**Hand-over after the visit to the garage chain**

They fill engines and gearboxes from 205-litre steel drums with jugs, and they spill and guess. They want a trolley that carries the drum to the vehicle, pumps the oil and measures it at a hand gun. We expect to sell 1,000 a year, as a middle-priced product.

**Drum:** 585 mm across, some up to 600 mm, 880 mm high, 200 kg full, G2 bung in the top. Drums stand on the floor, and many branches have no hoist. At most 6 litres may stay in the drum.

**Moving it:**
- Doors and aisles allow 950 mm width and 1,050 mm length.
- Empty mass at most 45 kg.
- Handle between 850 and 1,100 mm high; people jerk it with up to 400 N.
- It crosses 8 mm door strips and stays upright on a 10° slope. It must stand still during a fill.

**Filling:**
- At least 7 L/min, with oils up to 200 mPa·s.
- The gun reaches a filler 1 m beside the trolley and 1 m above the floor.
- At most 50 N on the lever. It shuts when released and doesn't drip.
- Litres shown at the gun, within 1%, readable and resettable there.
- Their spare guns and hoses have G1/2 threads.

**Duty and surroundings:** short fills all day. Mechanics will let go of the gun and leave the machine running for up to 3 minutes; pressure must stay below 15 bar. Every bay has a 230 V single-phase socket, few have compressed air. Oil splashes, sun in the yard, and wash-down: IP55 for the drive and the readout.

**Our means:** we cut, fold, weld, machine and coat in house. Regular suppliers do castings, forgings, extrusions, pressings, plastic and rubber mouldings, springs, plating, electronics and hydraulic fittings.

---

## Carrying 200 kg close to the floor

1. **Load cases.** A full drum weighs 200 × 9.81 = 1,960 N. I size the frame for 2,500 N to cover bumps, the handle for 400 N, and the oil parts for 15 bar.

2. **Wheels beside the drum.** A platform above 200 mm wheels would put the drum more than 200 mm up, which is hopeless without a hoist. A two-wheeled sack truck leaves the user balancing the load. So the drum stands 80 mm above the floor between two 200 mm wheels, with a braked 125 mm castor in front. A straight axle at wheel height, 100 mm, would run through the drum. I use 20 mm stub axles and a 40 × 30 × 3 mm box beam that passes underneath.

3. **Stability.** The full drum's centre of gravity is 80 + 440 = 520 mm up and 182 mm ahead of the axle: it tips backwards at atan(182/520) = 19°. Sideways, with the castor in its worst position, it tips at about 22°. Without a drum the weight lies nearer the castor, where the base is narrower; that angle has to be worked out. Two foot screws, 10 mm off the floor, catch the frame.

4. **Loading.** Sliding a full drum on steel takes 350 to 600 N (friction 0.18 to 0.3), too much for one person. The two rails therefore run on behind the beam as ramps of about 18°. Tipping the drum 5° lifts its near rim 50 mm, enough for the 26 mm high toes. The drum is then walked up, side to side, until its front rim drops behind 8 mm teeth on the rails. By hand this won't do: 200 kg on a slope can slide back or topple onto the user. A hand winch with a load brake must draw the drum up instead; its pull, the tipping onto the toes, the drum's swing down over the top of the ramps and the frame's hold on the floor have to be worked out. Winch and ramp hinges share the 45 − 40 = 5 kg left under the mass limit. Two M8 thumb screws push it against a front bolt that reaches over the rim. In a hard stop the teeth keep the drum from sliding out.

5. **Frame sections.** The side arms are 8 mm plate, 60 mm high and 624 mm apart, so a 600 mm drum has 12 mm each side, and 6 mm as it passes the inner ends of the stub axles. The thickness gives the thumb screws one diameter of thread. The beam sees about 136 N·m between the drum's bearing points, or roughly 50 MPa at its vent hole and three times that at the hole's edge. A stub axle carries 904 N at 32.5 mm: 37 MPa. All are S235, which yields at 235 MPa. Each arm's axle hole is off centre, so an arm on the wrong side sits 20 mm out and won't go on.

6. **Handle.** One bent 26.9 × 3 mm tube stands in two sockets, its bar 986 mm up. It is weakest at the motor plate's bolt holes: 400 N × 428 mm / 2 legs / 522 mm³ = 164 MPa, ignoring the sleeves welded in there. On that average a single pull stays below yield; the peaks at the holes' edges, and fatigue from repeated jerks at these holes and welds, must still be calculated.

## Getting thick oil out of the bung

7. **Pump on the trolley.** A pump standing in the bung would mean lifting some 12 kg off a 960 mm high drum at every change. I bolt motor and pump to a plate on the handle legs. Only the suction line enters the drum.

8. **Gerotor on the motor shaft.** An external gear pump needs a second shaft and its bearings. A gerotor's inner rotor sits directly on the 14 mm motor shaft. Displacement is π × (17.7² − 13.2²) × 15 = 6.6 cm³; at 1,400 rpm that is 9.2 L/min, and I expect 8.7 after leakage. Pressure takes 1.1 N·m at 10 bar and cold oil perhaps 1.6; 550 W gives 3.75. The rotors are 42CrMo4, tempered to 30 HRC and not hardened afterwards, so the lobes keep their shape.

9. **Rotor clearance.** The pocket is 15 ± 0.014 mm deep and the rotors are 14.955 ± 0.003 mm high. That leaves 0.028 to 0.062 mm: never clamped, little leakage.

10. **Bypass.** With the gun shut, oil lifts a poppet off its 8 mm seat and returns to the inlet. The spring gives 50 N on 50 mm², or 10 bar.

11. **Suction.** A 20 mm hose ends in a 250 mm steel tube that weights it, with a ball foot valve that keeps the prime. The top strainer holes reach 16.5 mm above the drum's floor, which leaves about 4 litres. The bung adaptor turns and slides on the hose and has a 3 mm vent.

## Stopping and counting at the hand

12. **Gun valve.** The lever turns a notched cross shaft that pushes a poppet off its seat by 3.2 mm. To open it at 10 bar: (160 N spring + 71 N oil) × 8 / 60 mm = 31 N, with the hand 60 mm from the pivot. Four degrees of free swing keep the lever's stop from holding the valve open.

13. **Meter.** A turbine's reading shifts with viscosity. Two oval gears carry fixed pockets, about 9 cm³ a turn. Magnets close a reed switch twice a turn through the aluminium lid, so one pulse is 4.5 cm³. A lock nut lets the display be set upright.

14. **Tip.** A sprung ball opens at 6.8 N / 50 mm² = 1.4 bar, far above the head of oil in the hose. Four 3.5 mm holes lead the oil past the spring.

15. **Rubber.** Boots, grip and gaskets outside are CR, for sun and splashes. Seals lying in oil are NBR. The PA6 shells and PP adaptor still need UV-stabilised grades.

## Making 1,000 a year

- **Deck, arms, rails, plates:** laser cut, folded where needed, MIG welded (all but the motor plate, which is bolted on), powder coated. No tooling; holes stay clear of bends.
- **Handle, sockets, beam, holster:** sawn from stock sections; the handle is bent at 60 mm radius, over twice its diameter.
- **Pump body:** sand-cast iron with draft and 2 mm stock. Spigot recess, seal seat and bearing are bored in one clamping.
- **Gun body:** gravity die-cast A356. Poppet guide, seat and throat are drilled from the inlet in one clamping, so they line up.
- **Rotors:** turned and milled from tempered bar, ground to height.
- **Unions, plug, tip, foot valve:** turned brass. Poppets, nipple and lock nut: turned free-cutting steel.
- **Meter body:** milled aluminium. Lid: laser cut.
- **Shells (PA6), gears (acetal), bung adaptor (PP):** injection moulded, with draft.
- **Boots, grip, gasket, cell lid:** compression moulded.
- **Bypass, valve and tip springs:** coiled to our sizes from spring steel, with closed ends.
- **Bought:** motor with switch and cord, thermal switch, wheels, castor, hoses, ferrules, swivel, seals, fasteners.

## Order of assembly

1. Weld sockets, cross plate and castor plate to the deck, and the ledge to the cross plate.
2. Weld beam, wheel plates and stub axles; slide the arms on and weld. Join this unit to the deck, add the rails, coat.
3. Fit wheels, castor, feet, handle and motor plate.
4. Press the shaft seal into the pump and screw the pump to the motor. Add key, rotors, O-ring, cover, bypass, thermal switch and outlet, and wire the thermal switch into the terminal box. Bolt the motor to its plate.
5. Build gun, meter and spout.
6. Slide boots and bung adaptor onto the hoses, crimp, connect, leak test, calibrate.
7. Load the drum, feed in the suction hose, screw down the adaptor.

## Check against the brief

| Target | Verdict |
|---|---|
| Drum 585 to 600 mm, 200 kg, G2 | Met: at least 6 mm free each side at 600 mm, frame at 150 of 235 MPa, G2 adaptor |
| Loading without a hoist | Not met by hand: walking a full drum up is heavy work and dangerous; to be tested with the winch |
| 6 L left | Met, about 4 L |
| 950 × 1,050 mm | Met, 850 × 940 mm with ramps |
| 45 kg empty | Estimate 40 kg without winch and ramp hinges; to be weighed with them |
| Handle height; 400 N | Height met, 986 mm; single pull met, 164 of 235 MPa; repeated jerks open |
| 8 mm strips | Clearance met, 10 mm under the feet, which can be screwed up by another 19 mm. Climbing from rest not met: pushed rear wheels first, 1,386 N on them × 39/92 = 590 N at axle height and more at the handle, over the 400 N people use; larger wheels or a run-up to be worked out |
| 10° slope | Upright: met with a full drum, 19°; open without one. Driving onto one that begins sharply: not met, the frame grounds |
| Stands still | Castor brake; to be tested |
| 7 L/min at 200 mPa·s | 8.7 expected, to be tested |
| Reach | Met: 1.5 m in a straight line on the outlet's side, with a hose of about 1.8 m |
| Lever 50 N | 31 N before friction, which leaves 19 N for it; to be measured |
| Shuts, no drip | To be tested |
| Litres shown and reset at the gun | Display and two buttons on the meter; the counting electronics aren't drawn yet |
| Within 1% | To be tested after calibration |
| G1/2 | Met at gun and hose |
| 3 minutes shut, under 15 bar | Opens at 10 bar; to be tested |
| Short fills all day | Heat and wear to be shown by an endurance test |
| 230 V, IP55 | Motor and thermal switch bought to both; meter to be tested |
| Middle price | Not costed; parts, tooling and hours have to be priced |

Trade-offs I accept, apart from the first:
- The low frame grounds where the floor's slope changes suddenly by more than about 4°. The ramps must fold up for driving and the feet be screwed up by their 19 mm; the clearances, how far the frame then leans before the feet catch it, and what catches it backwards in place of the toes, have to be worked out.
- There is no pressure switch: 145 W of circling oil warms the pump by about 6 K a minute, so a forgotten motor would overheat it. A thermal switch in the pump body, beside the inlet where the bypassed oil returns, therefore opens at 70 °C. It drops out the motor's no-volt release switch, which stays off until it is switched on by hand. From 40 °C, 3 minutes with the gun shut should give 40 + 3 × 6 = 58 °C; before release, tests have to confirm that they don't trip it, or set another temperature.
- Rotor height and pocket depth need gauging on every piece.
- The rotors aren't hardened, so wear needs an endurance test.
- The gun casting is thick at its nose and valve seat. It needs a large feeder and chills, and the first castings must be sectioned.

The model below still lacks the winch and the folding ramps. Both hold up its release, the winch because people could be hurt. The meter's board is still bare: it needs its reed switch, counter, key switches and coin cell.

design.py (build123d, millimetres) builds the pieces and their assembly, and ends with product, the parts list, where each made piece names the folder of its shop programs. Its other words: bodies: what moves as one, the first standing still; joins: how the copies of a body hold; joints: a tree, each at 0 in the pose drawn; stops: copies that meet at the end of a range; couples: gears, screws, belts and cables; followers: pushed along until they touch; rolls: how it runs on the floor; springs: their two ends; cables: drawn only; order: each copy with the way it comes from, and how far; show: about six seconds of the product at work; along: threaded on before the wire is fixed; pushed: stays until it is moved on; in_place: wound, tied or threaded where it sits; carries: the load of its use; yearly: how many are made in a year; spec: the ratings, loads, sizes and flows of such a product; tolerances: datums, sizes and fits that matter, by piece. Part 1 of 3:

FILE: design.py
"""Mobile electric oil dispenser: drum trolley, gerotor pump, hoses and a hand gun with an oval-gear meter."""
from bisect import bisect
from itertools import accumulate
from math import cos, dist, pi, radians, sin, sqrt, tan

from build123d import *


# Threads: major diameter, pitch, core drill
M4, M5, M6, M8, M10 = (4, 0.7, 3.3), (5, 0.8, 4.2), (6, 1, 5), (8, 1.25, 6.8), (10, 1.5, 8.5)
M12F, M16F, M20F = (12, 1, 11), (16, 1.5, 14.5), (20, 1.5, 18.5)
G38, G12, G34, G2 = (16.66, 1.337, 15.3), (20.96, 1.814, 19.15), (26.44, 1.814, 24.6), (59.61, 2.309, 57)  # ISO 228 pipe threads
CLEAR_M5, CLEAR_M6, CLEAR_M8 = 5.5, 6.6, 9
SUNK_HOLE, SUNK_D = 4.5, 9.2  # for countersunk M4 screws
SEAL_T, STUD_LAND, STUD_START = 2, 1.5, 4  # a bonded sealing washer centres on a land between hexagon and thread relief
G12_FLATS, G34_FLATS, STUD_COLLAR = 27, 32, 4.5  # DIN 3852 stud ends: a round collar clamps the washer's steel ring
GROOVE_W, GROOVE_H = 2.6, 1.6  # for O-rings of 2 mm cord

# Drum
DRUM_R, DRUM_H, DRUM_Z = 284, 880, 80
DRUM_WALL, HEAD_SUNK = 1.2, 20
BUNG, BUNG_THREAD = (85, -150, 952), 14
VENT_D = 3  # lets air into the drum
ADAPTOR_H, ADAPTOR_BORE = 30, 28  # it turns and slides freely on the hose

# Trolley frame
SHEET, PLATE = 3, 8
DECK_Z, DECK_ARC, DECK_KEYHOLE, DECK_HOLE = 182, 290, (80, -382), (-48, -420)
NOSE_Y, NOSE_W, TAPER = -497, 112, 31  # the deck's narrow end, and the angle of its sides
SKIRT_L, SKIRT_H, SKIRT_STEP = 277, 24, (146, 194)
ARM_X, ARM_H, ARM_BEND = 312, 60, 12
ARM_LAP, ARM_END = 48, 210  # on the skirt, and behind the wheel
LEG_X, LEG_Y = 155, -276
SOCKET_D, SOCKET_WALL, SOCKET_Z, SOCKET_L = 33.7, 3, 44, 148
PLUG_L, LEG_SCREW_Z, SOCKET_BOSS = 15, 160, (16, 8)  # the handle stands on a plug, and a screw in a boss clamps it
STAND_Z = 16.4  # the foot screws' heads, which clear the floor by 10
CROSS_Y, CROSS_Z = LEG_Y - SOCKET_D / 2, 75
CLAMP_Y, CLAMP_Z, CLAMP_L, FRONT_PROUD = 60, 96, 65, 14
RAIL_H, LEDGE_L = 35, 260  # under the drum
RAMP_Y, TOE_Y, TOE_Z = 230, 400, 18  # behind the beam each rail slopes to a toe that goes under a tipped drum
CATCH_Y, CATCH_H, CATCH_L = -224, 8, 50  # the drum's rim drops over a tooth on each rail, and can't slide out again
BEAM_W, BEAM_H, BEAM_WALL, BEAM_X, BEAM_VENT = 40, 30, 3, 346, 6  # under the drum

# Wheels and castor
WHEEL_D, HUB_L, THRUST_T = 200, 58, 3
HUB_X = BEAM_X + PLATE + THRUST_T
AXLE_Y, AXLE_D, AXLE_TAP = 182, 20, 24
AXLE_X, AXLE_END = ARM_X - 6, HUB_X + HUB_L + 1
CASTOR_Y, CASTOR_Z, CASTOR_HOLES = -438, DECK_Z - SKIRT_H, (80, 60)
HORN_W, HORN_Y = 24, -320  # the castor plate reaches back to where the skirts are deep
CASTOR_D, TRAIL = 125, 38
PEDAL_PIN, PEDAL_SWING = (0, -42, -19), 13.3

# Handle and motor plate
TUBE_D, TUBE_WALL, HANDLE_BEND = 26.9, 3, 60
SLEEVE_D, SLEEVE_WALL = 12, 1.5  # the plate's bolts clamp through these
KNEE_Z, LEAN, REACH = 806, 53, 300
HOLSTER_D, HOLSTER_WALL, HOLSTER_L = 42, 2, 42
HOLSTER_Y, HOLSTER_Z = -356, 851
MOUNT_W, MOUNT_H, MOUNT_Y, MOUNT_Z = 396, 142, LEG_Y - TUBE_D / 2, 527
MOUNT_PITCH, MOUNT_KEYHOLES = 62, ((-178, 49), (-178, -13))

# Pump motor with a pad foot and a long shaft; its face is IEC B14 C105: spigot 70 j6, four M6 on a circle of 85, shaft 14 j6
FLANGE_D, SPIGOT_D, FLANGE_PCD = 105, 70, 85
SHAFT_D, SHAFT_HEIGHT, KEY = 14, 90, 5
FOOT_HOLES, FOOT_Z, FOOT_T = (80, 90), 85, 6
MOTOR_Y, MOTOR_Z = MOUNT_Y - SHEET - SHAFT_HEIGHT, 439

# Pump, measured down from the motor's face
PUMP_L, FLANGE_T, WAIST_D, CAST_STOCK = 76, 13, 70, 2
PUMP_FOOT, FOOT_H, COVER_T, COVER_PITCH = 72, 8, 7.8, 58
PORT_Z, PORT_W, INLET_X, OUTLET_X = -39, 44, 66, -40
PORT_END, OUTLET_D, OUTLET_RING, OUTLET_TAP = 11, 20, 26, 9
OUTLET_W, OUTLET_R, OUTLET_L, OUTLET_T, OUTLET_PITCH = 45, 6, 26, 7, 32
LOBES, LOBE_CIRCLE, LOBE_R, ROOT_R, OFFSET = 7, 22, 6.5, 20.6, 2.25  # a gerotor of 6.6 cm3 a turn
ROTOR_D, ROTOR_H, ROTOR_PLAY = 50, 15, 0.05
FACE_PLAY, POCKET_BAND, ROTOR_BAND = 0.045, 0.014, 0.003  # the rotors' end play, and plus or minus on the pocket's depth and on their height
KIDNEY_R, KIDNEY_W, KIDNEY_H = 16.8, 8, 16  # the ports over the rotors
KIDNEY_SPAN = (-66, 50)  # each tooth space leaves one port as it meets the other, so no oil is trapped
RECESS_D, RELIEF = SPIGOT_D + 0.03, (15, 32)  # the body centres on the motor's spigot
BEARING_D, ROTOR_BORE = SHAFT_D + 0.05, SHAFT_D + 0.03  # the shaft is bought, so the play is in the holes; leak oil feeds the bearing
LIP_D, LIP_H, RECESS_H = 26, 7, 3  # the shaft seal's seat
DRAIN_X, DRAIN_D, COVER_RING = 11, 3, 56

# Bypass valve, measured in from its boss
BYPASS_Y, PLUG_HEAD, PLUG_DISH = -42, 10, (16, 1.5)
PLUG_THREAD, PLUG_BORE, PLUG_POCKET = 10.5, 11, 7
BYPASS_SEAT, BYPASS_D, BYPASS_END, BYPASS_LIFT = 23, 8, 30, 3
POPPET_FLATS, POPPET_L, POPPET_SPIGOT = 13, 11.5, 4.5
BYPASS_DRILLS = ((-1, -15, 158, 12), (4, -27, 28, 24))  # the cross drillings: x and y of the end, heading, and length from the spot face
CROSS_D, SPOT_D, SPOT_L = 6, 7, 15  # each starts on a flat spot in the wall of its port
THERMAL_AT, THERMAL_SPOT, THERMAL_STUD, THERMAL_L = (44, -21, -48), 16, 5, 14  # the thermal switch, on a flat spot beside the inlet, where the bypassed oil returns

# Hoses (bore, outside, ferrule outside, ferrule length), unions and the suction tube
DELIVERY, SUCTION, EXTENSION = (13, 21, 24, 38), (20, 27, 30, 38), (10, 18, 21, 28)
SPIRAL_PITCH, CRIMP = 8, 0.5
UNION_THREAD, UNION_HEX, UNION_NECK, TAIL_WALL = 14, 12, 8, 1.5
DIP_D, DIP_WALL, DIP_L, DIP_THREAD = 20, 2, 250, 20  # the hose runs down the drum to a short tube that weights it
FOOT_D, FOOT_L, FOOT_BORE, FOOT_SEAT = 26, 62, 11, 35  # the foot valve
FOOT_BALL, FOOT_PIN, FOOT_HOLE = 14, 16, 3  # a pin across the tube's end stops the ball, and the valve covers its holes
STRAINER_D, STRAINER_ROWS, STRAINER_HOLES = 16, (47, 52, 57), 6

# Gun: x runs with the flow from the middle of the meter; it lies on the drum's head and rim
GUN_AT, GUN_YAW, GUN_PITCH, GUN_ROLL = (-159, -120, 982.9), -56, 4.05, 28
GUN_REAR, GUN_NOSE, NOSE_D, COLLAR_L = -204, -68, 29, 6
HANDLE_LINE = ((GUN_REAR + COLLAR_L, 15.2), (-175, 15.2), (-145, 13.8), (-122, 13), (-108, 14))
BOSS_W, BOSS_H, GRIP_Z = 30, 17, 5
PIVOT_X, PIVOT_Z = -92, 6
LEVER_T, LEVER_W, LEVER_DROP, LEVER_L = 2, 30.6, 27, 80
LEVER_REST, LEVER_SWING = 20, 24.1
LEVER_PLAY = 4  # free swing beyond the shut valve, so that the lever's stop never holds it open
CAM_D, CAM_NOTCH, CAM_TAP = 16, 7, 7.5
CAM_RING, CAM_GROOVE = 11.5, (2, 1.3)  # thin rings, lightly squeezed, let the lever return
CAM_EYE, CAM_LEAD, CAM_RELIEF = 17, 0.6, 8  # the rings pass the lever's eye, a lead-in and a relief at the cross holes uncut
DRIVE_D, DRIVE_FLATS = 12, 7.5  # the lever's seat on the cam shaft
VALVE_X, VALVE_BORE, THROAT_D = -107, 17.5, 9.5  # the seat
THROAT_DEPTH = PIVOT_X - CAM_D / 2 - GUN_REAR  # from the inlet, so that the throat is in line with the poppet's guide
VALVE_L, VALVE_FLATS, VALVE_STOP, VALVE_LIFT = 12, 15, 16, 3.5  # the poppet's corners stop on the seat's cone
SEAT_RING, SEAT_LIP = (6, 2.5), THROAT_D - 0.3  # the lip stands over the ring's middle, and chokes the throat until the ring is clear
SWIVEL_L, NIPPLE_L, NIPPLE_HEX, LOCK_NUT_L = 24, 28, 11.5, 10
NIPPLE_BORE, NOSE_THREAD, NIPPLE_IN = 10, 13, 11.5
NIPPLE_NECK, NOSE_SEAT = (14.8, -1.5, 4.5), 24.2  # the O-ring between neck, nose and nut seals at any turn of the meter

# Meter
SHELL_L, SHELL_W, SHELL_TOP, SHELL_BOTTOM = 88, 74, 34, 30
SHELL_WALL, SHELL_DRAFT, SHELL_R, SHELL_RIM = 2.5, 2, 12, 0.6
SHELL_PORT, SQUEEZE = 30, 0.3  # a gasket seals the seam and both ports
CELL_X, CELL_LID, CELL_HATCH = 24, (25, 54, 1), (21.5, 36)  # the coin cell is changed under a rubber lid
KEYS, KEY_SIZE = [(-28, -13.5), (-28, 13.5)], (15, 15)
DISPLAY_X, PANE, PANE_R, PANE_T = -7, (21, 40), 2, 1
METER_L, METER_W, METER_R, METER_TOP, METER_BOTTOM = 76, 66, 6, 14, 17
METER_PORT, CHAMBER_R, CHAMBER_H, RING_R = (11, METER_L / 2 - 8), 14.5, 16, 17.5
OVAL_A, OVAL_B, OVAL_TEETH = 13.5, 9, 22  # 9 cm3 a turn
OVAL_CENTRES = OVAL_A + OVAL_B
PIN_D, PIN_HOLE, PIN_DEPTH = 5, 4.97, 7
MAGNET, MAGNET_R = (6, 2), 7.5  # one north up, one south up: the reed switch over the gear's pin closes twice a turn
MAGNET_SEAT, STAKE, STAKED_BORE = (6.2, 2.7), (8, 0.3), 4.4  # a hot punch presses the seat's rim over each
LID_T, LID_SCREWS, LID_TAP = 4, (42, 48), 10
SHELL_SCREWS, SHELL_HOLE = (66, 54), 4
BOARD_L, BOARD_W, BOARD_Z, BOARD_T = 76, 60, 24.4, 1.6
BOARD_SCREWS, DISPLAY_PINS = [(x, y) for x in (-12, 20) for y in (-26, 26)], (19, 2.54)

# Nozzle
TAIL_X, TAIL_L, TAIL_SOCKET = 236, 10, (12.1, 8)
SPOUT_D, SPOUT_WALL, SPOUT_THREAD = 12, 2, 8
SPOUT_LEGS, SPOUT_BEND, SPOUT_TURN = (18, 24), 24, 105
TIP_L = 22
TIP_BALL, TIP_POCKET, TIP_FLOOR = 9, 6.5, 20  # a sprung ball stops the drip
TIP_CAGE, TIP_HOLE, TIP_CIRCLE = 15.2, 3.5, 7.3  # four holes lead the oil past the spring, and the ribs between them stop the ball

LOW = (Align.CENTER, Align.CENTER, Align.MIN)
CUT, COMMON = Mode.SUBTRACT, Mode.INTERSECT
SIDES = (-1, 1)


def turned(*points):
    """A half section of (radius, z) points, revolved about Z."""
    with BuildPart() as part:
        with BuildSketch(Plane.XZ):
            Polygon(*points, align=None)
        revolve(axis=Axis.Z)
    return part.part


def ring(bore, d, z0, z1):
    return turned((bore / 2, z0), (d / 2, z0), (d / 2, z1), (bore / 2, z1))


def hexagon(flats, z0, z1):
    """A hexagon with its corners chamfered at both ends."""
    r, c = flats / 2 - 0.1, flats / 16
    with BuildPart() as part:
        with BuildSketch(Plane.XY.offset(z0)):
            RegularPolygon(flats / 2, 6, major_radius=False)
        extrude(amount=z1 - z0)
        add(turned((0, z0), (r, z0), (r + 2 * c, z0 + 1.2 * c), (r + 2 * c, z1 - 1.2 * c), (r, z1), (0, z1)), mode=COMMON)
    return part.part


def point(d):
    """The length of a 118 degree drill point."""
    return d / 2 / tan(radians(59))


def drilled(d, depth):
    """What a drill takes out, down from z = 0."""
    return turned((0, 1), (d / 2, 1), (d / 2, -depth), (0, -depth - point(d)))


def tapped(thread, length):
    """A blind thread with three more pitches of core hole."""
    d, pitch, core = thread
    return ring(0, d, -length, 1) + drilled(core, length + 3 * pitch)


def countersunk():
    """The seat of an ISO 10642 M4 screw."""
    return turned((0, 0), (SUNK_D / 2, 0), (SUNK_HOLE / 2, (SUNK_HOLE - SUNK_D) / 2), (SUNK_HOLE / 2, -10), (0, -10))


def facing(origin, way):
    return Plane(origin, z_dir=way).location


def corners(x, y):
    return [(i * x / 2, j * y / 2) for i in (-1, 1) for j in (-1, 1)]


def keyhole(big, small, length):
    with BuildSketch() as sketch:
        Circle(big / 2)
        SlotCenterPoint((0, -length / 2), (0, 0), small)
    return sketch.sketch


def folded(start, along, length, outline, t):
    """A flange folded down at a radius of one thickness from the edge of a flat whose top lies at z = 0."""
    with BuildPart() as part:
        with BuildSketch():
            Rectangle(length, t, align=(Align.MIN, Align.MAX))
        revolve(axis=Axis((0, -2 * t, 0), (1, 0, 0)), revolution_arc=90)
        with BuildSketch(Plane.XY.offset(t)):
            add(outline)
        extrude(amount=t)
    return Plane(start, x_dir=along, z_dir=Vector(along).cross(Vector(0, 0, 1))) * part.part


# ---------------------------------------------------------------- trolley

def skirt_x(y, inset=0.0):
    """Half the deck's width at y, inset from the skirt's outer face."""
    return NOSE_W / 2 + (y - NOSE_Y) * tan(radians(TAPER)) - inset / cos(radians(TAPER))


ALONG = Vector(sin(radians(TAPER)), cos(radians(TAPER)))
OUTWARD = Vector(ALONG.Y, -ALONG.X)


def make_deck():
    fold, deep, lip = 2 * SHEET, DECK_Z - DRUM_Z, 1.4
    corner = Vector(skirt_x(NOSE_Y + fold, fold), NOSE_Y + fold)
    side = SKIRT_L - (NOSE_W / 2 - corner.X)
    half = [corner, corner + ALONG * side, corner + ALONG * side - OUTWARD * 60]
    with BuildSketch() as skirt:
        Polygon((-lip, -fold), (-lip, -SKIRT_H), (SKIRT_STEP[0], -SKIRT_H), (SKIRT_STEP[1], -deep), (side, -deep), (side, -fold), align=None)
    with BuildSketch() as nose:
        with Locations((-lip, -fold)):
            Rectangle(2 * (corner.X + lip), SKIRT_H - fold, align=(Align.MIN, Align.MAX))
    with BuildPart() as part:
        with BuildSketch():
            Polygon(*half, *[(-p.X, p.Y) for p in half[::-1]], align=None)
            Circle(DECK_ARC, mode=CUT)
            with Locations((-LEG_X, LEG_Y), (LEG_X, LEG_Y)):
                Circle(SOCKET_D / 2 + 0.15, mode=CUT)
            with Locations(DECK_KEYHOLE, (-DECK_KEYHOLE[0], DECK_KEYHOLE[1])):
                add(keyhole(13, 7, 16), mode=CUT)
            with Locations(DECK_HOLE):
                Circle(CLEAR_M6 / 2, mode=CUT)
        extrude(amount=-SHEET)
        right = folded(corner, ALONG, side, skirt.sketch, SHEET)
        add([right, right.mirror(Plane.YZ), folded((-corner.X, corner.Y), (1, 0, 0), 2 * corner.X, nose.sketch, SHEET)])
    return part.part


def make_right_arm():
    start = Vector(NOSE_W / 2, NOSE_Y) + ALONG * (SKIRT_L - ARM_LAP)
    inner = start + ALONG * ((ARM_X - start.X) / ALONG.X)
    outer = inner + Vector(PLATE, -PLATE * tan(radians(TAPER / 2)))
    with BuildPart() as part:
        with BuildSketch() as plan:
            Polygon(start, start + OUTWARD * PLATE, outer, (outer.X, ARM_END), (ARM_X, ARM_END), inner, align=None)
            fillet(plan.vertices().sort_by_distance(inner)[0], ARM_BEND)
            fillet(plan.vertices().sort_by_distance(outer)[0], ARM_BEND + PLATE)
        extrude(amount=ARM_H)
        with BuildSketch(Plane.YZ.offset(ARM_X)):
            with Locations((CLAMP_Y, CLAMP_Z - DRUM_Z)):
                Circle(M8[0] / 2)
            with Locations((AXLE_Y, WHEEL_D / 2 - DRUM_Z)):
                Circle(AXLE_D / 2 + 0.2)
        extrude(amount=PLATE, mode=CUT)
    return part.part


def make_left_arm():
    return make_right_arm().mirror(Plane.YZ)


def make_cross_plate():
    x, top, nip = skirt_x(CROSS_Y - PLATE, SHEET), DECK_Z - SHEET, 5
    with BuildPart() as part:
        with BuildSketch():
            Polygon((-x, CROSS_Z), (x, CROSS_Z), (x, top - nip), (x - nip, top), (nip - x, top), (-x, top - nip), align=None)
            with Locations((0, CLAMP_Z)):
                Circle(M8[0] / 2, mode=CUT)
        extrude(amount=PLATE)
    return part.part


def make_castor_plate():
    half = [(skirt_x(y, SHEET + inset), y) for y, inset in ((NOSE_Y + SHEET, 0), (HORN_Y, 0), (HORN_Y, HORN_W), (CASTOR_Y + 50, HORN_W))]
    with BuildPart() as part:
        with BuildSketch() as plan:
            Polygon(*half, *[(-x, y) for x, y in half[::-1]], align=None)
            fillet(plan.vertices().group_by(Axis.Y)[1], 12)
            with Locations((0, CASTOR_Y)), GridLocations(*CASTOR_HOLES, 2, 2):
                Circle(M8[0] / 2, mode=CUT)
        extrude(amount=PLATE)
    return part.part


def make_socket():
    with BuildPart() as part:
        add(ring(SOCKET_D - 2 * SOCKET_WALL, SOCKET_D, 0, SOCKET_L))
        with Locations(facing((0, 0, LEG_SCREW_Z - SOCKET_Z), (0, 1, 0))):
            Cylinder(M8[0] / 2, SOCKET_D, align=LOW, mode=CUT)
    return part.part


def make_socket_boss():
    return ring(M8[0], SOCKET_BOSS[0], 0, SOCKET_BOSS[1])


def make_socket_plug():
    with BuildPart() as part:
        Cylinder(SOCKET_D / 2 - SOCKET_WALL - 0.2, PLUG_L, align=LOW)
        chamfer(part.edges().filter_by(GeomType.CIRCLE), 1)
        Hole(M10[0] / 2)
    return part.part


def make_rail():  # seen from the side, notched for the axle beam
    front, tooth = LEG_Y + SOCKET_D / 2, DRUM_Z + CATCH_H
    with BuildPart() as part:
        with BuildSketch() as side:
            Polygon((front, DRUM_Z - RAIL_H), (0, DRUM_Z - RAIL_H), (TOE_Y, TOE_Z), (TOE_Y, TOE_Z + PLATE), (RAMP_Y, DRUM_Z),
                    (CATCH_Y + CATCH_L, DRUM_Z), (CATCH_Y + PLATE, tooth), (CATCH_Y, tooth), (CATCH_Y, DRUM_Z), (front, DRUM_Z), align=None)
            fillet(side.vertices().group_by(Axis.X)[-1], 3)
            with Locations((AXLE_Y, DRUM_Z)):
                Rectangle(BEAM_W + 0.4, 2 * BEAM_H, mode=CUT)
        extrude(amount=PLATE)
    return part.part


def make_ledge():  # carries the front of the drum's rim
    with BuildPart() as part:
        Box(PLATE, RAIL_H, LEDGE_L, align=LOW)
    return part.part


def make_axle_beam():
    with BuildPart() as part:
        with BuildSketch(Plane.YZ):
            RectangleRounded(BEAM_W, BEAM_H, 2 * BEAM_WALL)
            offset(amount=-BEAM_WALL, mode=CUT)
        extrude(amount=BEAM_X, both=True)
        with Locations((0, 0, -BEAM_H / 2)):
            Cylinder(BEAM_VENT / 2, BEAM_H / 2, mode=CUT)  # vents the closed tube
    return part.part


def make_wheel_plate():
    with BuildPart() as part:
        with BuildSketch() as face:
            Rectangle(BEAM_W + 14, WHEEL_D / 2 - DRUM_Z + BEAM_H + 6, align=(Align.CENTER, Align.MAX))
            fillet(face.vertices().group_by(Axis.Y)[0], 5)
            Circle(BEAM_W / 2 + 7)
            Circle(AXLE_D / 2 + 0.2, mode=CUT)
        extrude(amount=PLATE)
    return part.part


def make_stub_axle():
    with BuildPart() as part:
        Cylinder(AXLE_D / 2, AXLE_END - AXLE_X, align=(Align.CENTER, Align.CENTER, Align.MAX))
        chamfer(part.edges().filter_by(GeomType.CIRCLE), 1)
        add(tapped(M10, AXLE_TAP), mode=CUT)
    return part.part

def make_handle():
    knee = Vector(LEG_X, 0, KNEE_Z)
    half = [Vector(LEG_X, 0, SOCKET_Z + PLUG_L), knee, knee + Vector(0, -sin(radians(LEAN)), cos(radians(LEAN))) * REACH]
    with BuildPart() as part:
        with BuildLine() as path:
            FilletPolyline(*half, *[(-p.X, p.Y, p.Z) for p in half[::-1]], radius=HANDLE_BEND)
        with BuildSketch(Plane(half[0])):
            Circle(TUBE_D / 2)
            Circle(TUBE_D / 2 - TUBE_WALL, mode=CUT)
        sweep(path=path.wire())
        for x in (-LEG_X, LEG_X):
            with Locations(facing((x, 0, MOUNT_Z + MOUNT_PITCH / 2), (0, 1, 0))):
                Hole(SLEEVE_D / 2 + 0.1, TUBE_D)
    return part.part


def make_leg_sleeve():
    return ring(SLEEVE_D - 2 * SLEEVE_WALL, SLEEVE_D, 0, TUBE_D)


def make_holster():
    return ring(HOLSTER_D - 2 * HOLSTER_WALL, HOLSTER_D, 0, HOLSTER_L)

def make_motor_plate():
    with BuildPart() as part:
        with BuildSketch():
            RectangleRounded(MOUNT_W, MOUNT_H, 12)
            with GridLocations(2 * LEG_X, MOUNT_PITCH, 2, 2):
                Circle(CLEAR_M8 / 2, mode=CUT)
            with Locations((0, MOTOR_Z + FOOT_Z - MOUNT_Z)), GridLocations(*FOOT_HOLES, 2, 2):
                Circle(CLEAR_M8 / 2, mode=CUT)
            with Locations(*MOUNT_KEYHOLES):
                add(keyhole(16, 9, 18), mode=CUT)
        extrude(amount=SHEET)
    return part.part


def tyre(bore, d, width, grooves):
    with BuildPart() as part:
        with BuildSketch(Plane.XZ) as section:
            with Locations((bore / 2, 0)):
                Rectangle((d - bore) / 2, width, align=(Align.MIN, Align.CENTER))
            fillet(section.vertices().group_by(Axis.X)[-1], width / 5)
            with Locations((d / 2, 0)), GridLocations(0, width / 8, 1, grooves):
                Rectangle(3, 1.6, mode=CUT)
        revolve(axis=Axis.Z)
    return part.part


def make_wheel_centre():
    with BuildPart() as part:
        add([ring(AXLE_D + 0.3, 38, -HUB_L / 2, HUB_L / 2), ring(38, 146, -2, 2), ring(146, 168, -24, 24)])
        with BuildSketch():
            with BuildLine(mode=Mode.PRIVATE) as rib:
                RadiusArc((17, 0), (75, 0), 110)
            with PolarLocations(0, 12):
                SlotArc(rib.wire(), 2.5)
        extrude(amount=21, both=True)
    return part.part


def make_castor_top():
    with BuildPart() as part:
        with BuildSketch():
            RectangleRounded(CASTOR_HOLES[0] + 22, CASTOR_HOLES[1] + 22, 10)
            with GridLocations(*CASTOR_HOLES, 2, 2):
                Circle(CLEAR_M8 / 2, mode=CUT)
        extrude(amount=-SHEET)
        add(ring(0, 20, -14, -SHEET))
    return part.part


CASTOR_AXLE = (0, -TRAIL, CASTOR_D / 2 - CASTOR_Z)


def make_castor_fork():
    with BuildPart() as part:
        with BuildSketch(Plane.XY.offset(-12)):
            SlotCenterPoint((0, -40), (0, 0), 63)
        extrude(amount=-105, taper=2)
        with BuildSketch(Plane.XY.offset(-15)):
            SlotCenterPoint((0, -40), (0, 0), 57)
        extrude(amount=-105, taper=2, mode=CUT)
        with BuildSketch(Plane.YZ) as side:
            Polygon((36, -12), (36, -32), (-14, -92), (-30, -112), (-56, -112), (-48, -12), align=None)
            fillet(side.vertices().group_by(Axis.Y)[0], 11)
        extrude(amount=40, both=True, mode=COMMON)
        add([turned((10, -3.1), (33, -3.1), (36, -7), (36, -12), (10, -12))])
        add(ring(0, 20.1, -14.1, 0), mode=CUT)
        with Locations(facing(CASTOR_AXLE, (1, 0, 0))):
            add([ring(0, 12, -30, 30), hexagon(16, 27, 36), hexagon(16, -36, -27)])
        with Locations(facing(PEDAL_PIN, (1, 0, 0))):
            Cylinder(2, 70)
    return part.part


def make_castor_wheel():
    return turned((6.1, -25), (11, -25), (12, -18), (34, -14), (42, -18), (42, 18), (34, 14), (12, 18), (11, 25), (6.1, 25))


def make_castor_pedal():
    with BuildPart() as part:
        with BuildSketch(Plane.YZ):
            Polygon((8, 4), (-36, 0), (-38, -3), (-50, 4), (-55, 4), (-55, 1), (-51, 1), (-38, -10), (-30, -15), (-6, -7), (8, -3), align=None)
            Circle(2.1, mode=CUT)
        extrude(amount=24, both=True)
        with BuildSketch(Plane.YZ):
            Polygon((9, -4), (-7, -4), (-26, -5), (-26, -16), (9, -16), align=None)
        extrude(amount=22, both=True, mode=CUT)
        with Locations((0, -24, 1)):
            Cylinder(2.5, 24, rotation=(0, 90, 0))
    return part.part


def make_drum():
    hoop, top = 9, DRUM_H - HEAD_SUNK
    with BuildPart() as part:
        for inset, mode in ((0, Mode.ADD), (DRUM_WALL, CUT)):
            with BuildSketch(Plane.XZ) as section:
                with Locations((0, HEAD_SUNK + inset)):
                    Rectangle(DRUM_R - inset, top - HEAD_SUNK - 2 * inset, align=Align.MIN)
                with Locations((DRUM_R - 2, DRUM_H / 3), (DRUM_R - 2, 2 * DRUM_H / 3)):
                    Circle(hoop + 2 - inset)
                fillet([v for v in section.vertices() if v.X > DRUM_R - 2 and 100 < v.Y < top - 100], 12 + inset)
            revolve(axis=Axis.Z, mode=mode)
        with BuildSketch(Plane.XZ):
            with Locations((DRUM_R + 2, 5), (DRUM_R + 2, DRUM_H - 5)):
                RectangleRounded(10, 10, 3)
            with Locations((DRUM_R - 1, HEAD_SUNK / 2 + 2.5), (DRUM_R - 1, top + HEAD_SUNK / 2 - 2.5)):
                Rectangle(2, HEAD_SUNK - 5)
        revolve(axis=Axis.Z)
        with Locations(BUNG[:2]):  # G2 bung
            add(ring(G2[0], 70, top - DRUM_WALL, BUNG[2] - DRUM_Z))
            add(ring(0, G2[0], top - 5, DRUM_H), mode=CUT)
    return part.part


# ---------------------------------------------------------------- motor, one bought unit

BOX_Y, BOX_Z, BOX_TOP, GLAND = -118, 26, 146, (22, -98)
LEAD_GLAND, LEAD_END = facing((30, -101, BOX_Z), (0, 0, -1)), 12  # for the thermal switch's lead
FLANGE_HOLES = corners(FLANGE_PCD / sqrt(2), FLANGE_PCD / sqrt(2))
KEY_Z = ROTOR_H / 2 - PUMP_L


def make_motor_frame():
    with BuildPart() as part:
        add(turned((7.1, -2.5), (SPIGOT_D / 2, -2.5), (SPIGOT_D / 2, 0), (FLANGE_D / 2, 0), (FLANGE_D / 2, 14), (51, 15), (52, 26),
                   (60, 34), (60, 38), (57, 38), (57, 150), (65, 150), (65, 172), (7.1, 172)))
        with BuildSketch(Plane.XY.offset(38)):
            with PolarLocations(62, 36):
                Rectangle(12, 3)
        extrude(amount=110)
        with PolarLocations(61, 4, start_angle=25):  # tie bolts in their lugs
            add(turned((0, 26), (2.5, 26), (2.5, 30), (5, 30), (5, 37), (4, 37), (4, 38), (5, 38), (5, 148), (0, 148)))
        with Locations((0, 40, FOOT_Z)):
            Box(84, SHAFT_HEIGHT - FOOT_T - 40, 66, align=(Align.CENTER, Align.MIN, Align.CENTER))
        with Locations((0, -40, 38)):
            Box(84, 47, 78, align=(Align.CENTER, Align.MAX, Align.MIN))
        with Locations(FLANGE_HOLES):
            Cylinder(M6[0] / 2, 24, mode=CUT)
    return part.part


def make_motor_foot():
    with BuildPart() as part:
        with BuildSketch(Plane.XZ.offset(-SHAFT_HEIGHT)):
            with Locations((0, FOOT_Z)):
                RectangleRounded(104, 114, 4)
                with GridLocations(*FOOT_HOLES, 2, 2):
                    Circle(CLEAR_M8 / 2, mode=CUT)
        extrude(amount=FOOT_T)
    return part.part


def make_fan_cowl():
    with BuildPart() as part:
        add(turned((65, 150), (66.5, 150), (66.5, 161), (68, 162), (68, 194), (58, 219), (0, 219), (0, 217.5), (57, 217.5), (66.5, 194), (66.5, 172), (65, 172)))
        with BuildSketch(Plane.XY.offset(219)):
            with GridLocations(12, 12, 10, 10):
                Rectangle(9, 9)
            Circle(54, mode=COMMON)
            Rectangle(24, 24, mode=CUT)
            Circle(5)
        extrude(amount=-2, mode=CUT)
    return part.part


def make_motor_shaft():
    with BuildPart() as part:
        add([ring(0, SHAFT_D, 0.5 - PUMP_L, 200), ring(0, 104, 178, 180)])
        with Locations((0, 0, 180)), PolarLocations(28, 7):
            Box(46, 2, 22, align=LOW)
        add(make_key(), mode=CUT)
    return part.part


def make_key():  # DIN 6885
    with BuildPart() as part:
        with BuildSketch(Plane.XZ.offset(SHAFT_D / 2 - 3)):
            with Locations((0, KEY_Z)):
                SlotOverall(12, KEY, rotation=90)
        extrude(amount=KEY)
    return part.part


LID_HEADS = [(x, BOX_Y + 4, z + (BOX_Z + BOX_TOP) / 2) for x, z in corners(80, 108)]


def make_terminal_box():
    with BuildPart() as part:
        with BuildSketch(Plane.XZ.offset(87)):
            with Locations((0, (BOX_Z + BOX_TOP) / 2)):
                RectangleRounded(92, BOX_TOP - BOX_Z, 6)
        extrude(amount=-BOX_Y - 87)
        with BuildSketch(Plane.XZ.offset(76)):
            with Locations((0, BOX_TOP - 15)):
                RectangleRounded(92, 30, 6)
        extrude(amount=11)
        fillet(part.edges().group_by(Axis.Y)[0], 2.5)
        with Locations((0, BOX_Y + 9, (BOX_Z + BOX_TOP) / 2)):
            Box(100, 1, 130, mode=CUT)
            Box(90, 1, BOX_TOP - BOX_Z - 2)
        with Locations([facing(p, (0, -1, 0)) for p in LID_HEADS]):
            Cylinder(4.2, 5, align=LOW, mode=CUT)
        with Locations(facing((-13, BOX_Y, 101), (0, -1, 0))):
            add(turned((0, 0), (10, 0), (9, 4), (5.5, 4), (5, 8), (0, 8)))
        with Locations((*GLAND, BOX_TOP)):
            add([hexagon(19, 0, 5), turned((0, 5), (10, 5), (10, 16), (7, 22), (0, 22))])
        with Locations(LEAD_GLAND):
            add(turned((0, 0), (6, 0), (6, 8), (4, LEAD_END), (0, LEAD_END)))
    return part.part


def make_motor_switch():
    with BuildPart() as part:
        with Locations((-18, -95, BOX_TOP)):
            Box(27, 17, 8, align=LOW)
        fillet(part.edges().filter_by_position(Axis.Z, BOX_TOP + 1, BOX_TOP + 10), 2)
    return part.part


def make_mains_plug():  # CEE 7/7
    with BuildPart() as part:
        add(turned((0, 0), (17.5, 0), (18, 17), (20, 17), (20, 21), (17, 32), (9, 40), (6, 64), (0, 64)))
        with Locations([(0, 0, 43 + 4 * k) for k in range(5)]):
            add(ring(10, 20, 0, 1.5), mode=CUT)
        with GridLocations(0, 35, 1, 2):
            Box(4, 4, 16, align=LOW, mode=CUT)
    return part.part


# ---------------------------------------------------------------- pump

def drafted(x0, x1, z0, z1, half, draft):
    """A block that tapers both ways from the parting plane XZ."""
    with BuildPart() as part:
        with BuildSketch(Plane.XZ):
            Polygon((x0, z0), (x1, z0), (x1, z1), (x0, z1), align=None)
        extrude(amount=half, both=True, taper=draft)
    return part.part


INLET, OUTLET = facing((INLET_X, 0, PORT_Z), (1, 0, 0)), facing((OUTLET_X, 0, PORT_Z), (-1, 0, 0))
BYPASS = facing((0, BYPASS_Y, PORT_Z), (0, -1, 0))
THERMAL = facing(THERMAL_AT, (0, -1, 0))
PUMP_FACE = Location((0, 0, -PUMP_L), (180, 0, 0))


def pump_casting():
    stock = CAST_STOCK + 0.5
    with BuildPart() as part:
        add(drafted(OUTLET_X - stock, INLET_X + stock, PORT_Z - PORT_W / 2, PORT_Z + PORT_W / 2, PORT_W / 2, 1.5))
        fillet(part.edges().filter_by(Axis.X).filter_by(lambda e: abs(e.center().Y) > 1), 6)
        for boss in (ring(0, WAIST_D, 2 - PUMP_L, -2), BYPASS * turned((0, -22), (16, -22), (14.5, CAST_STOCK), (0, CAST_STOCK))):
            add(boss)
            fillet(part.edges(Select.NEW), 2.5)
        add(ring(0, FLANGE_D, -20, 10) & drafted(-60, 60, -FLANGE_T - 0.5, stock, 60, 1))
        add(drafted(OUTLET_X + 1, FLANGE_D / 2 - 5, PORT_Z, -2, 13, 2))
        with BuildSketch(Plane.XY.offset(-PUMP_L - 10), mode=Mode.PRIVATE) as foot:
            RectangleRounded(PUMP_FOOT + 2, PUMP_FOOT, 8)
        add(Solid.extrude(foot.face(), (0, 0, 30)).moved(Pos(0, 0, -PUMP_L - 10))
            & drafted(-PUMP_FOOT / 2 - 0.3, PUMP_FOOT / 2 + 0.3, -PUMP_L - stock, FOOT_H + 0.5 - PUMP_L, 40, 1))
    return part.part


def kidney_arcs():
    start, end = KIDNEY_SPAN
    return [Edge.make_circle(KIDNEY_R, Plane((0, OFFSET / 2)), *span) for span in ((start, end), (180 - end, 180 - start))]


def cross_drillings():
    """The spot face of each bypass drilling, looking out of its port, and the drilling's length."""
    return [(Pos(x, y, PORT_Z) * Rot(0, 0, heading) * facing((length, 0, 0), (1, 0, 0)), length) for x, y, heading, length in BYPASS_DRILLS]


def make_pump_body():
    with BuildPart() as part:
        add(pump_casting())
        for face, size in ((Location(), 120), (PUMP_FACE, 120), (INLET, 50), (OUTLET, 48), (BYPASS, 34)):
            with Locations(face):
                Box(size, size, 5, align=LOW, mode=CUT)
        Cylinder(RECESS_D / 2, 2 * RECESS_H, mode=CUT)
        Cylinder(LIP_D / 2, 2 * (RECESS_H + LIP_H), mode=CUT)
        Hole(BEARING_D / 2)
        add(drilled(*RELIEF), mode=CUT)
        with Locations(FLANGE_HOLES):
            Hole(CLEAR_M6 / 2, FLANGE_T + 2)
        with Locations((DRAIN_X, 0)):
            add(drilled(DRAIN_D, -PORT_Z), mode=CUT)  # keeps the shaft seal at inlet pressure
        with Locations((0, OFFSET, -PUMP_L)):
            Cylinder(ROTOR_D / 2, ROTOR_H, align=LOW, mode=CUT)
            add(ring(COVER_RING - GROOVE_W, COVER_RING + GROOVE_W, 0, GROOVE_H), mode=CUT)
        with BuildSketch(Plane.XY.offset(ROTOR_H - PUMP_L)):
            for arc in kidney_arcs():
                SlotArc(arc, KIDNEY_W)
        extrude(amount=KIDNEY_H, mode=CUT)
        with Locations(PUMP_FACE), GridLocations(COVER_PITCH, COVER_PITCH, 2, 2):
            Hole(M5[0] / 2, FOOT_H + 2)
        with Locations(INLET):
            add([ring(0, G34[0], -UNION_THREAD, 0), ring(0, G34[2], PORT_END - INLET_X, 0)], mode=CUT)
        with Locations(OUTLET):
            add([ring(0, OUTLET_D, PORT_END + OUTLET_X, 0), ring(0, OUTLET_RING, -GROOVE_H, 0)], mode=CUT)
            with GridLocations(OUTLET_PITCH, OUTLET_PITCH, 2, 2):
                add(tapped(M4, OUTLET_TAP), mode=CUT)
        with Locations(BYPASS):
            add([ring(0, M16F[0], -PLUG_THREAD, 0), drilled(M16F[2], BYPASS_SEAT - point(M16F[2] - BYPASS_D)), drilled(BYPASS_D, BYPASS_END)], mode=CUT)
        for spot, length in cross_drillings():
            with Locations(spot):
                add([ring(0, SPOT_D, 0, SPOT_L), drilled(CROSS_D, length)], mode=CUT)
        with Locations(THERMAL):
            add([ring(0, THERMAL_SPOT, 0, 5), tapped(M4, THERMAL_STUD + 0.5)], mode=CUT)
    return part.part


def make_pump_cover():
    with BuildPart() as part:
        with BuildSketch():
            RectangleRounded(PUMP_FOOT, PUMP_FOOT, 8)
            with GridLocations(COVER_PITCH, COVER_PITCH, 2, 2):
                Circle(CLEAR_M5 / 2, mode=CUT)
        extrude(amount=COVER_T)
    return part.part


def trochoid(t):
    """The inner rotor's flank: the path of a lobe's centre, less the lobe."""
    once, often = Vector(cos(t), sin(t)) * LOBE_CIRCLE, Vector(cos(LOBES * t), sin(LOBES * t)) * OFFSET
    return once + often - (once + often * LOBES).normalized() * (LOBE_R + ROTOR_PLAY)


def inner_outline():
    arcs = 12 * (LOBES - 1)
    with BuildSketch() as sketch:
        with BuildLine():
            for k in range(arcs):
                ThreePointArc(*[trochoid((2 * k + j) * pi / arcs) for j in range(3)])
        make_face()
    return sketch.sketch


def outer_outline():
    with BuildSketch() as sketch:
        Circle(ROOT_R)
        with PolarLocations(LOBE_CIRCLE, LOBES):
            Circle(LOBE_R, mode=CUT)
        fillet(sketch.vertices().filter_by(lambda v: abs(Vector(v).length - ROOT_R) < 0.01), 3.25)
    return sketch.sketch


KEYWAY = SHAFT_D / 2 + 2.3


def make_inner_rotor():
    with BuildPart() as part:
        with BuildSketch():
            add(inner_outline())
            Circle(ROTOR_BORE / 2, mode=CUT)
            Rectangle(KEYWAY, KEY, align=(Align.MIN, Align.CENTER), mode=CUT)
        extrude(amount=ROTOR_H - FACE_PLAY)
    return part.part


def make_outer_rotor():
    with BuildPart() as part:
        with BuildSketch():
            Circle(ROTOR_D / 2 - ROTOR_PLAY)
            add(outer_outline(), mode=CUT)
        extrude(amount=ROTOR_H - FACE_PLAY)
    return part.part


def make_bypass_poppet():  # z = 0 where its cone meets the seat
    seat, r, end = BYPASS_D / 2, M16F[2] / 2 - 0.1, POPPET_L + POPPET_SPIGOT
    with BuildPart() as part:
        with BuildSketch(Plane.XY.offset(-2)):
            RegularPolygon(POPPET_FLATS / 2, 6, major_radius=False)
        extrude(amount=POPPET_L + 8)
        add(turned((0, -1.5), (seat - 1.5, -1.5), (r, r - seat), (r, POPPET_L), (3.3, POPPET_L), (3.3, end - 0.5), (2.8, end), (0, end)), mode=COMMON)
    return part.part


def stud(thread, length):
    """A male thread under z = 0, with its chamfer, relief groove and land."""
    r, root = thread[0] / 2, thread[0] / 2 - 0.7 * thread[1]
    return turned((0, 0), (0, -length), (root, -length), (r, r - root - length), (r, -STUD_START), (root, -STUD_START), (root, -STUD_LAND), (r, -STUD_LAND), (r, 0))


def stud_end(thread, flats, height):
    """A stud under z = 0; its collar and hexagon above."""
    return stud(thread, UNION_THREAD) + ring(0, flats - 0.2, 0, STUD_COLLAR) + hexagon(flats, STUD_COLLAR, height)


def make_bypass_plug():
    with BuildPart() as part:
        add([hexagon(24, 0, PLUG_HEAD), stud(M16F, PLUG_THREAD)])
        add([ring(0, PLUG_BORE, -PLUG_THREAD, PLUG_POCKET), ring(0, PLUG_DISH[0], PLUG_HEAD - PLUG_DISH[1], PLUG_HEAD)], mode=CUT)
    return part.part


def make_outlet_flange():
    with BuildPart() as part:
        with BuildSketch():
            RectangleRounded(OUTLET_W, OUTLET_W, OUTLET_R)
        extrude(amount=OUTLET_T)
        add(turned((0, OUTLET_T), (17, OUTLET_T), (15, OUTLET_T + 8), (15, OUTLET_L), (0, OUTLET_L)))
        add([ring(0, G12[2], 0, OUTLET_L), ring(0, G12[0], OUTLET_L - UNION_THREAD, OUTLET_L)], mode=CUT)
        with Locations((0, 0, OUTLET_T)), GridLocations(OUTLET_PITCH, OUTLET_PITCH, 2, 2):
            add(countersunk(), mode=CUT)
    return part.part


# ---------------------------------------------------------------- hoses and suction

def barb(hose, z):
    """The grooved tail that a hose is crimped on, from z up."""
    r, end = hose[0] / 2 + 0.2, z + hose[3] - 4
    with BuildPart() as part:
        add(turned((0, z), (r, z), (r, end - 2), (r - 0.7, end), (0, end)))
        with Locations([(0, 0, z + 6 * k) for k in range(1, hose[3] // 9 + 1)]):
            add(ring(2 * r - 1, 2 * r, 0, 3), mode=CUT)
    return part.part


def union(thread, flats, hose):
    with BuildPart() as part:
        add([stud_end(thread, flats, UNION_HEX), ring(0, hose[1] - 1, UNION_HEX, UNION_HEX + UNION_NECK), barb(hose, UNION_HEX + UNION_NECK)])
        Hole(hose[0] / 2 - TAIL_WALL)
    return part.part


def make_delivery_union():
    return union(G12, G12_FLATS, DELIVERY)


def make_suction_union():
    return union(G34, G34_FLATS, SUCTION)


def make_extension_union():
    return union(G12, G12_FLATS, EXTENSION)


def ferrule(hose):
    """As crimped, with the marks of eight dies; its lip is 2 thick."""
    bore, d, outside, length = hose
    with BuildPart() as part:
        add(turned((bore / 2 + 0.25, 0), (outside / 2 - 1, 0), (outside / 2, 1), (outside / 2, length), (d / 2 - CRIMP, length), (d / 2 - CRIMP, 2), (bore / 2 + 0.25, 2)))
        with Locations((0, 0, 3)), PolarLocations(outside / 2, 8):
            Box(0.4, 1, length - 12, align=LOW, mode=CUT)
    return part.part


def hose_path(start, through, end, leads):
    """Straight out of the ferrule at each end, and a free curve between."""
    (a, b), (c, d) = [[(place * Pos(0, 0, z)).position for z in (2, lead)] for place, lead in zip((start, end), leads)]
    with BuildLine() as path:
        Line(a, b)
        Spline(b, *through, d, tangents=(b - a, c - d), tangent_scalars=(1, 1))
        Line(d, c)
    return path.wire()


def make_delivery_hose():
    through = [(-213, -368, 370), (-270, -328, 326), (-311, -236, 249), (-334, -140, 182), (-337, -22, 134), (-335, 86, 126), (-333, 162, 151),
               (-333, 213, 202), (-340, 259, 341), (-349, 303, 553), (-358, 305, 759), (-366, 266, 903), (-362, 200, 984)]
    path = hose_path(OUTLET_FERRULE, through, GUN_FERRULE, (42, 50))
    with BuildPart() as part:
        with BuildSketch(Plane(path @ 0, z_dir=path % 0)):
            Circle(DELIVERY[1] / 2)
            Circle(DELIVERY[0] / 2, mode=CUT)
        sweep(path=path)
    return part.part

def make_suction_hose():
    through = [(181, -382, 411), (234, -380, 442), (283, -365, 504), (315, -345, 591), (327, -310, 700), (308, -275, 812), (275, -245, 916), (234, -215, 1004),
               (192, -193, 1045), (153, -176, 1055), (116, -160, 1037), (95, -153, 1012)]
    path = hose_path(INLET_FERRULE, through, DIP_FERRULE, (42, BUNG[2] + ADAPTOR_H + 4 - DIP_FERRULE.position.Z))
    steps = 2 * round(path.length / SPIRAL_PITCH)
    ways = [(path @ (k / steps), path % (k / steps)) for k in range(steps + 1)]
    stations = [Plane(spot, Vector(0, 1, 0) - way * way.Y, way) for spot, way in ways]
    outside = [Edge.make_circle(SUCTION[1] / 2 - 0.8 * (k % 2), place) for k, place in enumerate(stations)]
    inside = [Edge.make_circle(SUCTION[0] / 2, place) for place in stations[::2]]
    walls = [Face.make_surface_from_curves(a, b) for rings in (outside, inside) for a, b in zip(rings, rings[1:])]
    return Solid(Shell([*walls, *[Face(Wire(outside[k]), [Wire(inside[k])]) for k in (0, -1)]]))


def adaptor_skin():
    with BuildPart() as part:
        add([ring(0, G2[0], -BUNG_THREAD, 0), ring(0, 63, 0, 3)])
        with BuildSketch(Plane.XY.offset(3)):
            RegularPolygon(27, 6, major_radius=False)
        extrude(amount=14, taper=1)
        add(turned((0, -BUNG_THREAD), (40, -BUNG_THREAD), (40, 11), (20, 17), (0, 17)), mode=COMMON)
        add(turned((0, 17), (20, 17), (17.5, 20), (16.5, ADAPTOR_H), (0, ADAPTOR_H)))
    return part.part


def make_bung_adaptor():  # screws into the drum's G2 bung
    with BuildPart() as part:
        add(adaptor_skin())
        add(turned((0, -BUNG_THREAD), (26.2, -BUNG_THREAD), (25.8, 0), (24.5, 3), (24.2, 11.5), (16.5, 14),
                   (ADAPTOR_BORE / 2 + 0.2, 18), (ADAPTOR_BORE / 2, ADAPTOR_H), (0, ADAPTOR_H)), mode=CUT)
        with Locations((0, 22)):
            Hole(VENT_D / 2)
    return part.part


FOOT_TOP = DRUM_Z + HEAD_SUNK + DRUM_WALL + FOOT_L

def make_suction_tube():
    with BuildPart() as part:
        add(ring(DIP_D - 2 * DIP_WALL, DIP_D, 0, DIP_L))
        with Locations([(0, 0, DIP_L - 7 * k) for k in range(1, 5)]):
            add(ring(DIP_D - 1, DIP_D + 1, 0, 3), mode=CUT)
        with Locations(facing((0, 0, DIP_THREAD - FOOT_PIN), (0, 1, 0))):
            Hole(FOOT_HOLE / 2, DIP_D)
    return part.part


def make_foot_valve():
    r, nose = FOOT_D / 2, STRAINER_D / 2
    with BuildPart() as part:
        add(turned((0, 0), (r - 1, 0), (r, -1), (r, -FOOT_SEAT), (nose, nose - r - FOOT_SEAT), (nose, 1 - FOOT_L), (nose - 1, -FOOT_L), (0, -FOOT_L)))
        add([ring(0, M20F[0], -DIP_THREAD - 1, 0), drilled(M20F[2], FOOT_SEAT - point(M20F[2] - FOOT_BORE)), drilled(FOOT_BORE, STRAINER_ROWS[-1])], mode=CUT)
        for depth in STRAINER_ROWS:
            with Locations((0, 0, -depth)), PolarLocations(0, STRAINER_HOLES // 2):
                Cylinder(FOOT_HOLE / 2, FOOT_D, rotation=(0, 90, 0), mode=CUT)
    return part.part


# ---------------------------------------------------------------- gun

REAR, NOSE = facing((GUN_REAR, 0, 0), (-1, 0, 0)), facing((GUN_NOSE, 0, 0), (1, 0, 0))
PIVOT = Location((PIVOT_X, 0, PIVOT_Z))
BOSS_X = (HANDLE_LINE[-1][0], PIVOT_X + 14)
VALVE_FACE = VALVE_X - point(VALVE_STOP - THROAT_D)


def handle_solid(grow, grooves=()):
    line = [(x, r + grow) for x, r in HANDLE_LINE]
    with BuildPart() as part:
        with BuildSketch():
            with BuildLine():
                Spline(line)
                Polyline(line[-1], (line[-1][0], 0), (line[0][0], 0), line[0])
            make_face()
            for x in grooves:
                with Locations((x, 16.4)):
                    Circle(2.4, mode=CUT)
        revolve(axis=Axis.X)
    return part.part


def gun_casting():
    with BuildPart() as part:
        with BuildSketch(Plane.XZ) as boss:
            Polygon((BOSS_X[0] - 1, -15), (BOSS_X[1], -15), (BOSS_X[1], BOSS_H), (BOSS_X[0] - 1, BOSS_H), align=None)
            fillet(boss.vertices(), 4)
        extrude(amount=BOSS_W / 2 + 1, both=True, taper=2)
        add(handle_solid(0, range(-190, -155, 8)))
        with Locations(REAR):
            add(turned((0, 2), (17, 2), (17, 0.6 - COLLAR_L), (14, -0.4 - COLLAR_L), (0, -0.4 - COLLAR_L)))
        with Locations(NOSE):
            add(ring(0, NOSE_D, -14, 2))
        add(drafted(GUN_REAR - 1.8, GUN_NOSE + 1.8, -25, 25, 20, 2), mode=COMMON)
    return part.part


def make_gun_body():
    r, wide, ramp, cheek = CAM_D / 2, CAM_D / 2 + CAM_LEAD, CAM_LEAD / tan(radians(30)), BOSS_W / 2
    with BuildPart() as part:
        add(gun_casting())
        for face in (REAR, NOSE, *[facing((PIVOT_X, side * BOSS_W / 2, 0), (0, side, 0)) for side in (-1, 1)]):
            with Locations(face):
                Box(40, 40, 3, align=LOW, mode=CUT)
        with Locations(REAR):  # G1/2 inlet
            add([tapped(G12, UNION_THREAD), drilled(VALVE_BORE, VALVE_X - GUN_REAR - point(VALVE_BORE - THROAT_D)), drilled(THROAT_D, THROAT_DEPTH)], mode=CUT)
        with Locations(NOSE):
            add([ring(0, G38[0], -NOSE_THREAD, 0), drilled(G38[2], GUN_NOSE - PIVOT_X + CAM_D / 2)], mode=CUT)
        with Locations(PIVOT * Rot(90, 0, 0)):
            add(turned((0, -cheek), (wide, -cheek), (r, ramp - cheek), (r, -CAM_RELIEF), (wide, -CAM_RELIEF), (wide, CAM_RELIEF), (r, CAM_RELIEF + ramp),
                       (r, cheek), (0, cheek)), mode=CUT)
    return part.part


def grip_skin():
    with BuildPart() as part:
        add(handle_solid(2))
        with BuildSketch(Plane.XZ):
            with Locations((HANDLE_LINE[0][0] + 0.5, GRIP_Z)):
                Rectangle(BOSS_X[0] - HANDLE_LINE[0][0] - 2, 20, align=Align.MIN)
        extrude(amount=20, both=True, mode=COMMON)
        for x in range(-186, -116, 9):
            crest = (handle_solid(2) & Pos(x, 0, 0) * Box(0.1, 50, 50, mode=Mode.PRIVATE)).bounding_box(optimal=True).max.Z
            with Locations((x, 0, crest + 0.6)):
                Cylinder(1.5, 30, rotation=(90, 0, 0), mode=CUT)
    return part.part


def make_grip():
    with BuildPart() as part:
        add(grip_skin())
        add(handle_solid(0), mode=CUT)
        with BuildSketch(Plane.XZ):
            with Locations((HANDLE_LINE[0][0], GRIP_Z)):
                Polygon((0, 0), (11, 0), (5, 1.5), (1.8, 4.5), (0, 9), align=None)
        extrude(amount=20, both=True, mode=CUT)
    return part.part


def make_thumb_pad():
    with BuildPart() as part:
        with BuildSketch(Plane.XZ) as side:
            Polygon((-13, 0), (13, 0), (6, 9), (-12, 10), align=None)
            fillet(side.vertices().sort_by(Axis.Y)[2], 10)
            fillet(side.vertices().sort_by(Axis.Y)[-1], 2)
        extrude(amount=13, both=True)
        with BuildSketch(Plane.YZ) as end:
            Trapezoid(26, 10, 84, align=(Align.CENTER, Align.MIN))
            fillet(end.vertices().group_by(Axis.Y)[-1], 5)
        extrude(amount=14, both=True, mode=COMMON)
    return part.part


def make_cam_shaft():  # along z; the notch's lower edge pushes the poppet
    near, far = LEVER_W / 2, -LEVER_W / 2 - LEVER_T - 0.2
    with BuildPart() as part:
        add([ring(0, CAM_D - 0.05, far, near), ring(0, CAM_EYE - 0.2, far, -near), ring(0, CAM_D + 4, far - 2.5, far), ring(0, DRIVE_D, near, near + LEVER_T - 0.2)])
        with Locations((0, 0, -CAM_RING), (0, 0, CAM_RING)):
            add(ring(CAM_D - 2 * CAM_GROOVE[1], CAM_D, -CAM_GROOVE[0] / 2, CAM_GROOVE[0] / 2), mode=CUT)
        Box(CAM_D, CAM_D, CAM_NOTCH, align=(Align.MAX, Align.CENTER, Align.CENTER), mode=CUT)
        with Locations((0, 0, near)), GridLocations(DRIVE_FLATS + 4, 0, 2, 1):
            Box(4, CAM_D, LEVER_T, align=LOW, mode=CUT)
        with Locations((0, 0, near + LEVER_T - 0.2)):
            add(tapped(M5, CAM_TAP), mode=CUT)
    return part.part


LEVER_OUT = radians(LEVER_REST + LEVER_PLAY)
LEVER_NOSE = (LEVER_DROP * cos(LEVER_OUT) - PIVOT_Z - NOSE_D / 2) / sin(LEVER_OUT)  # stops under the gun's nose
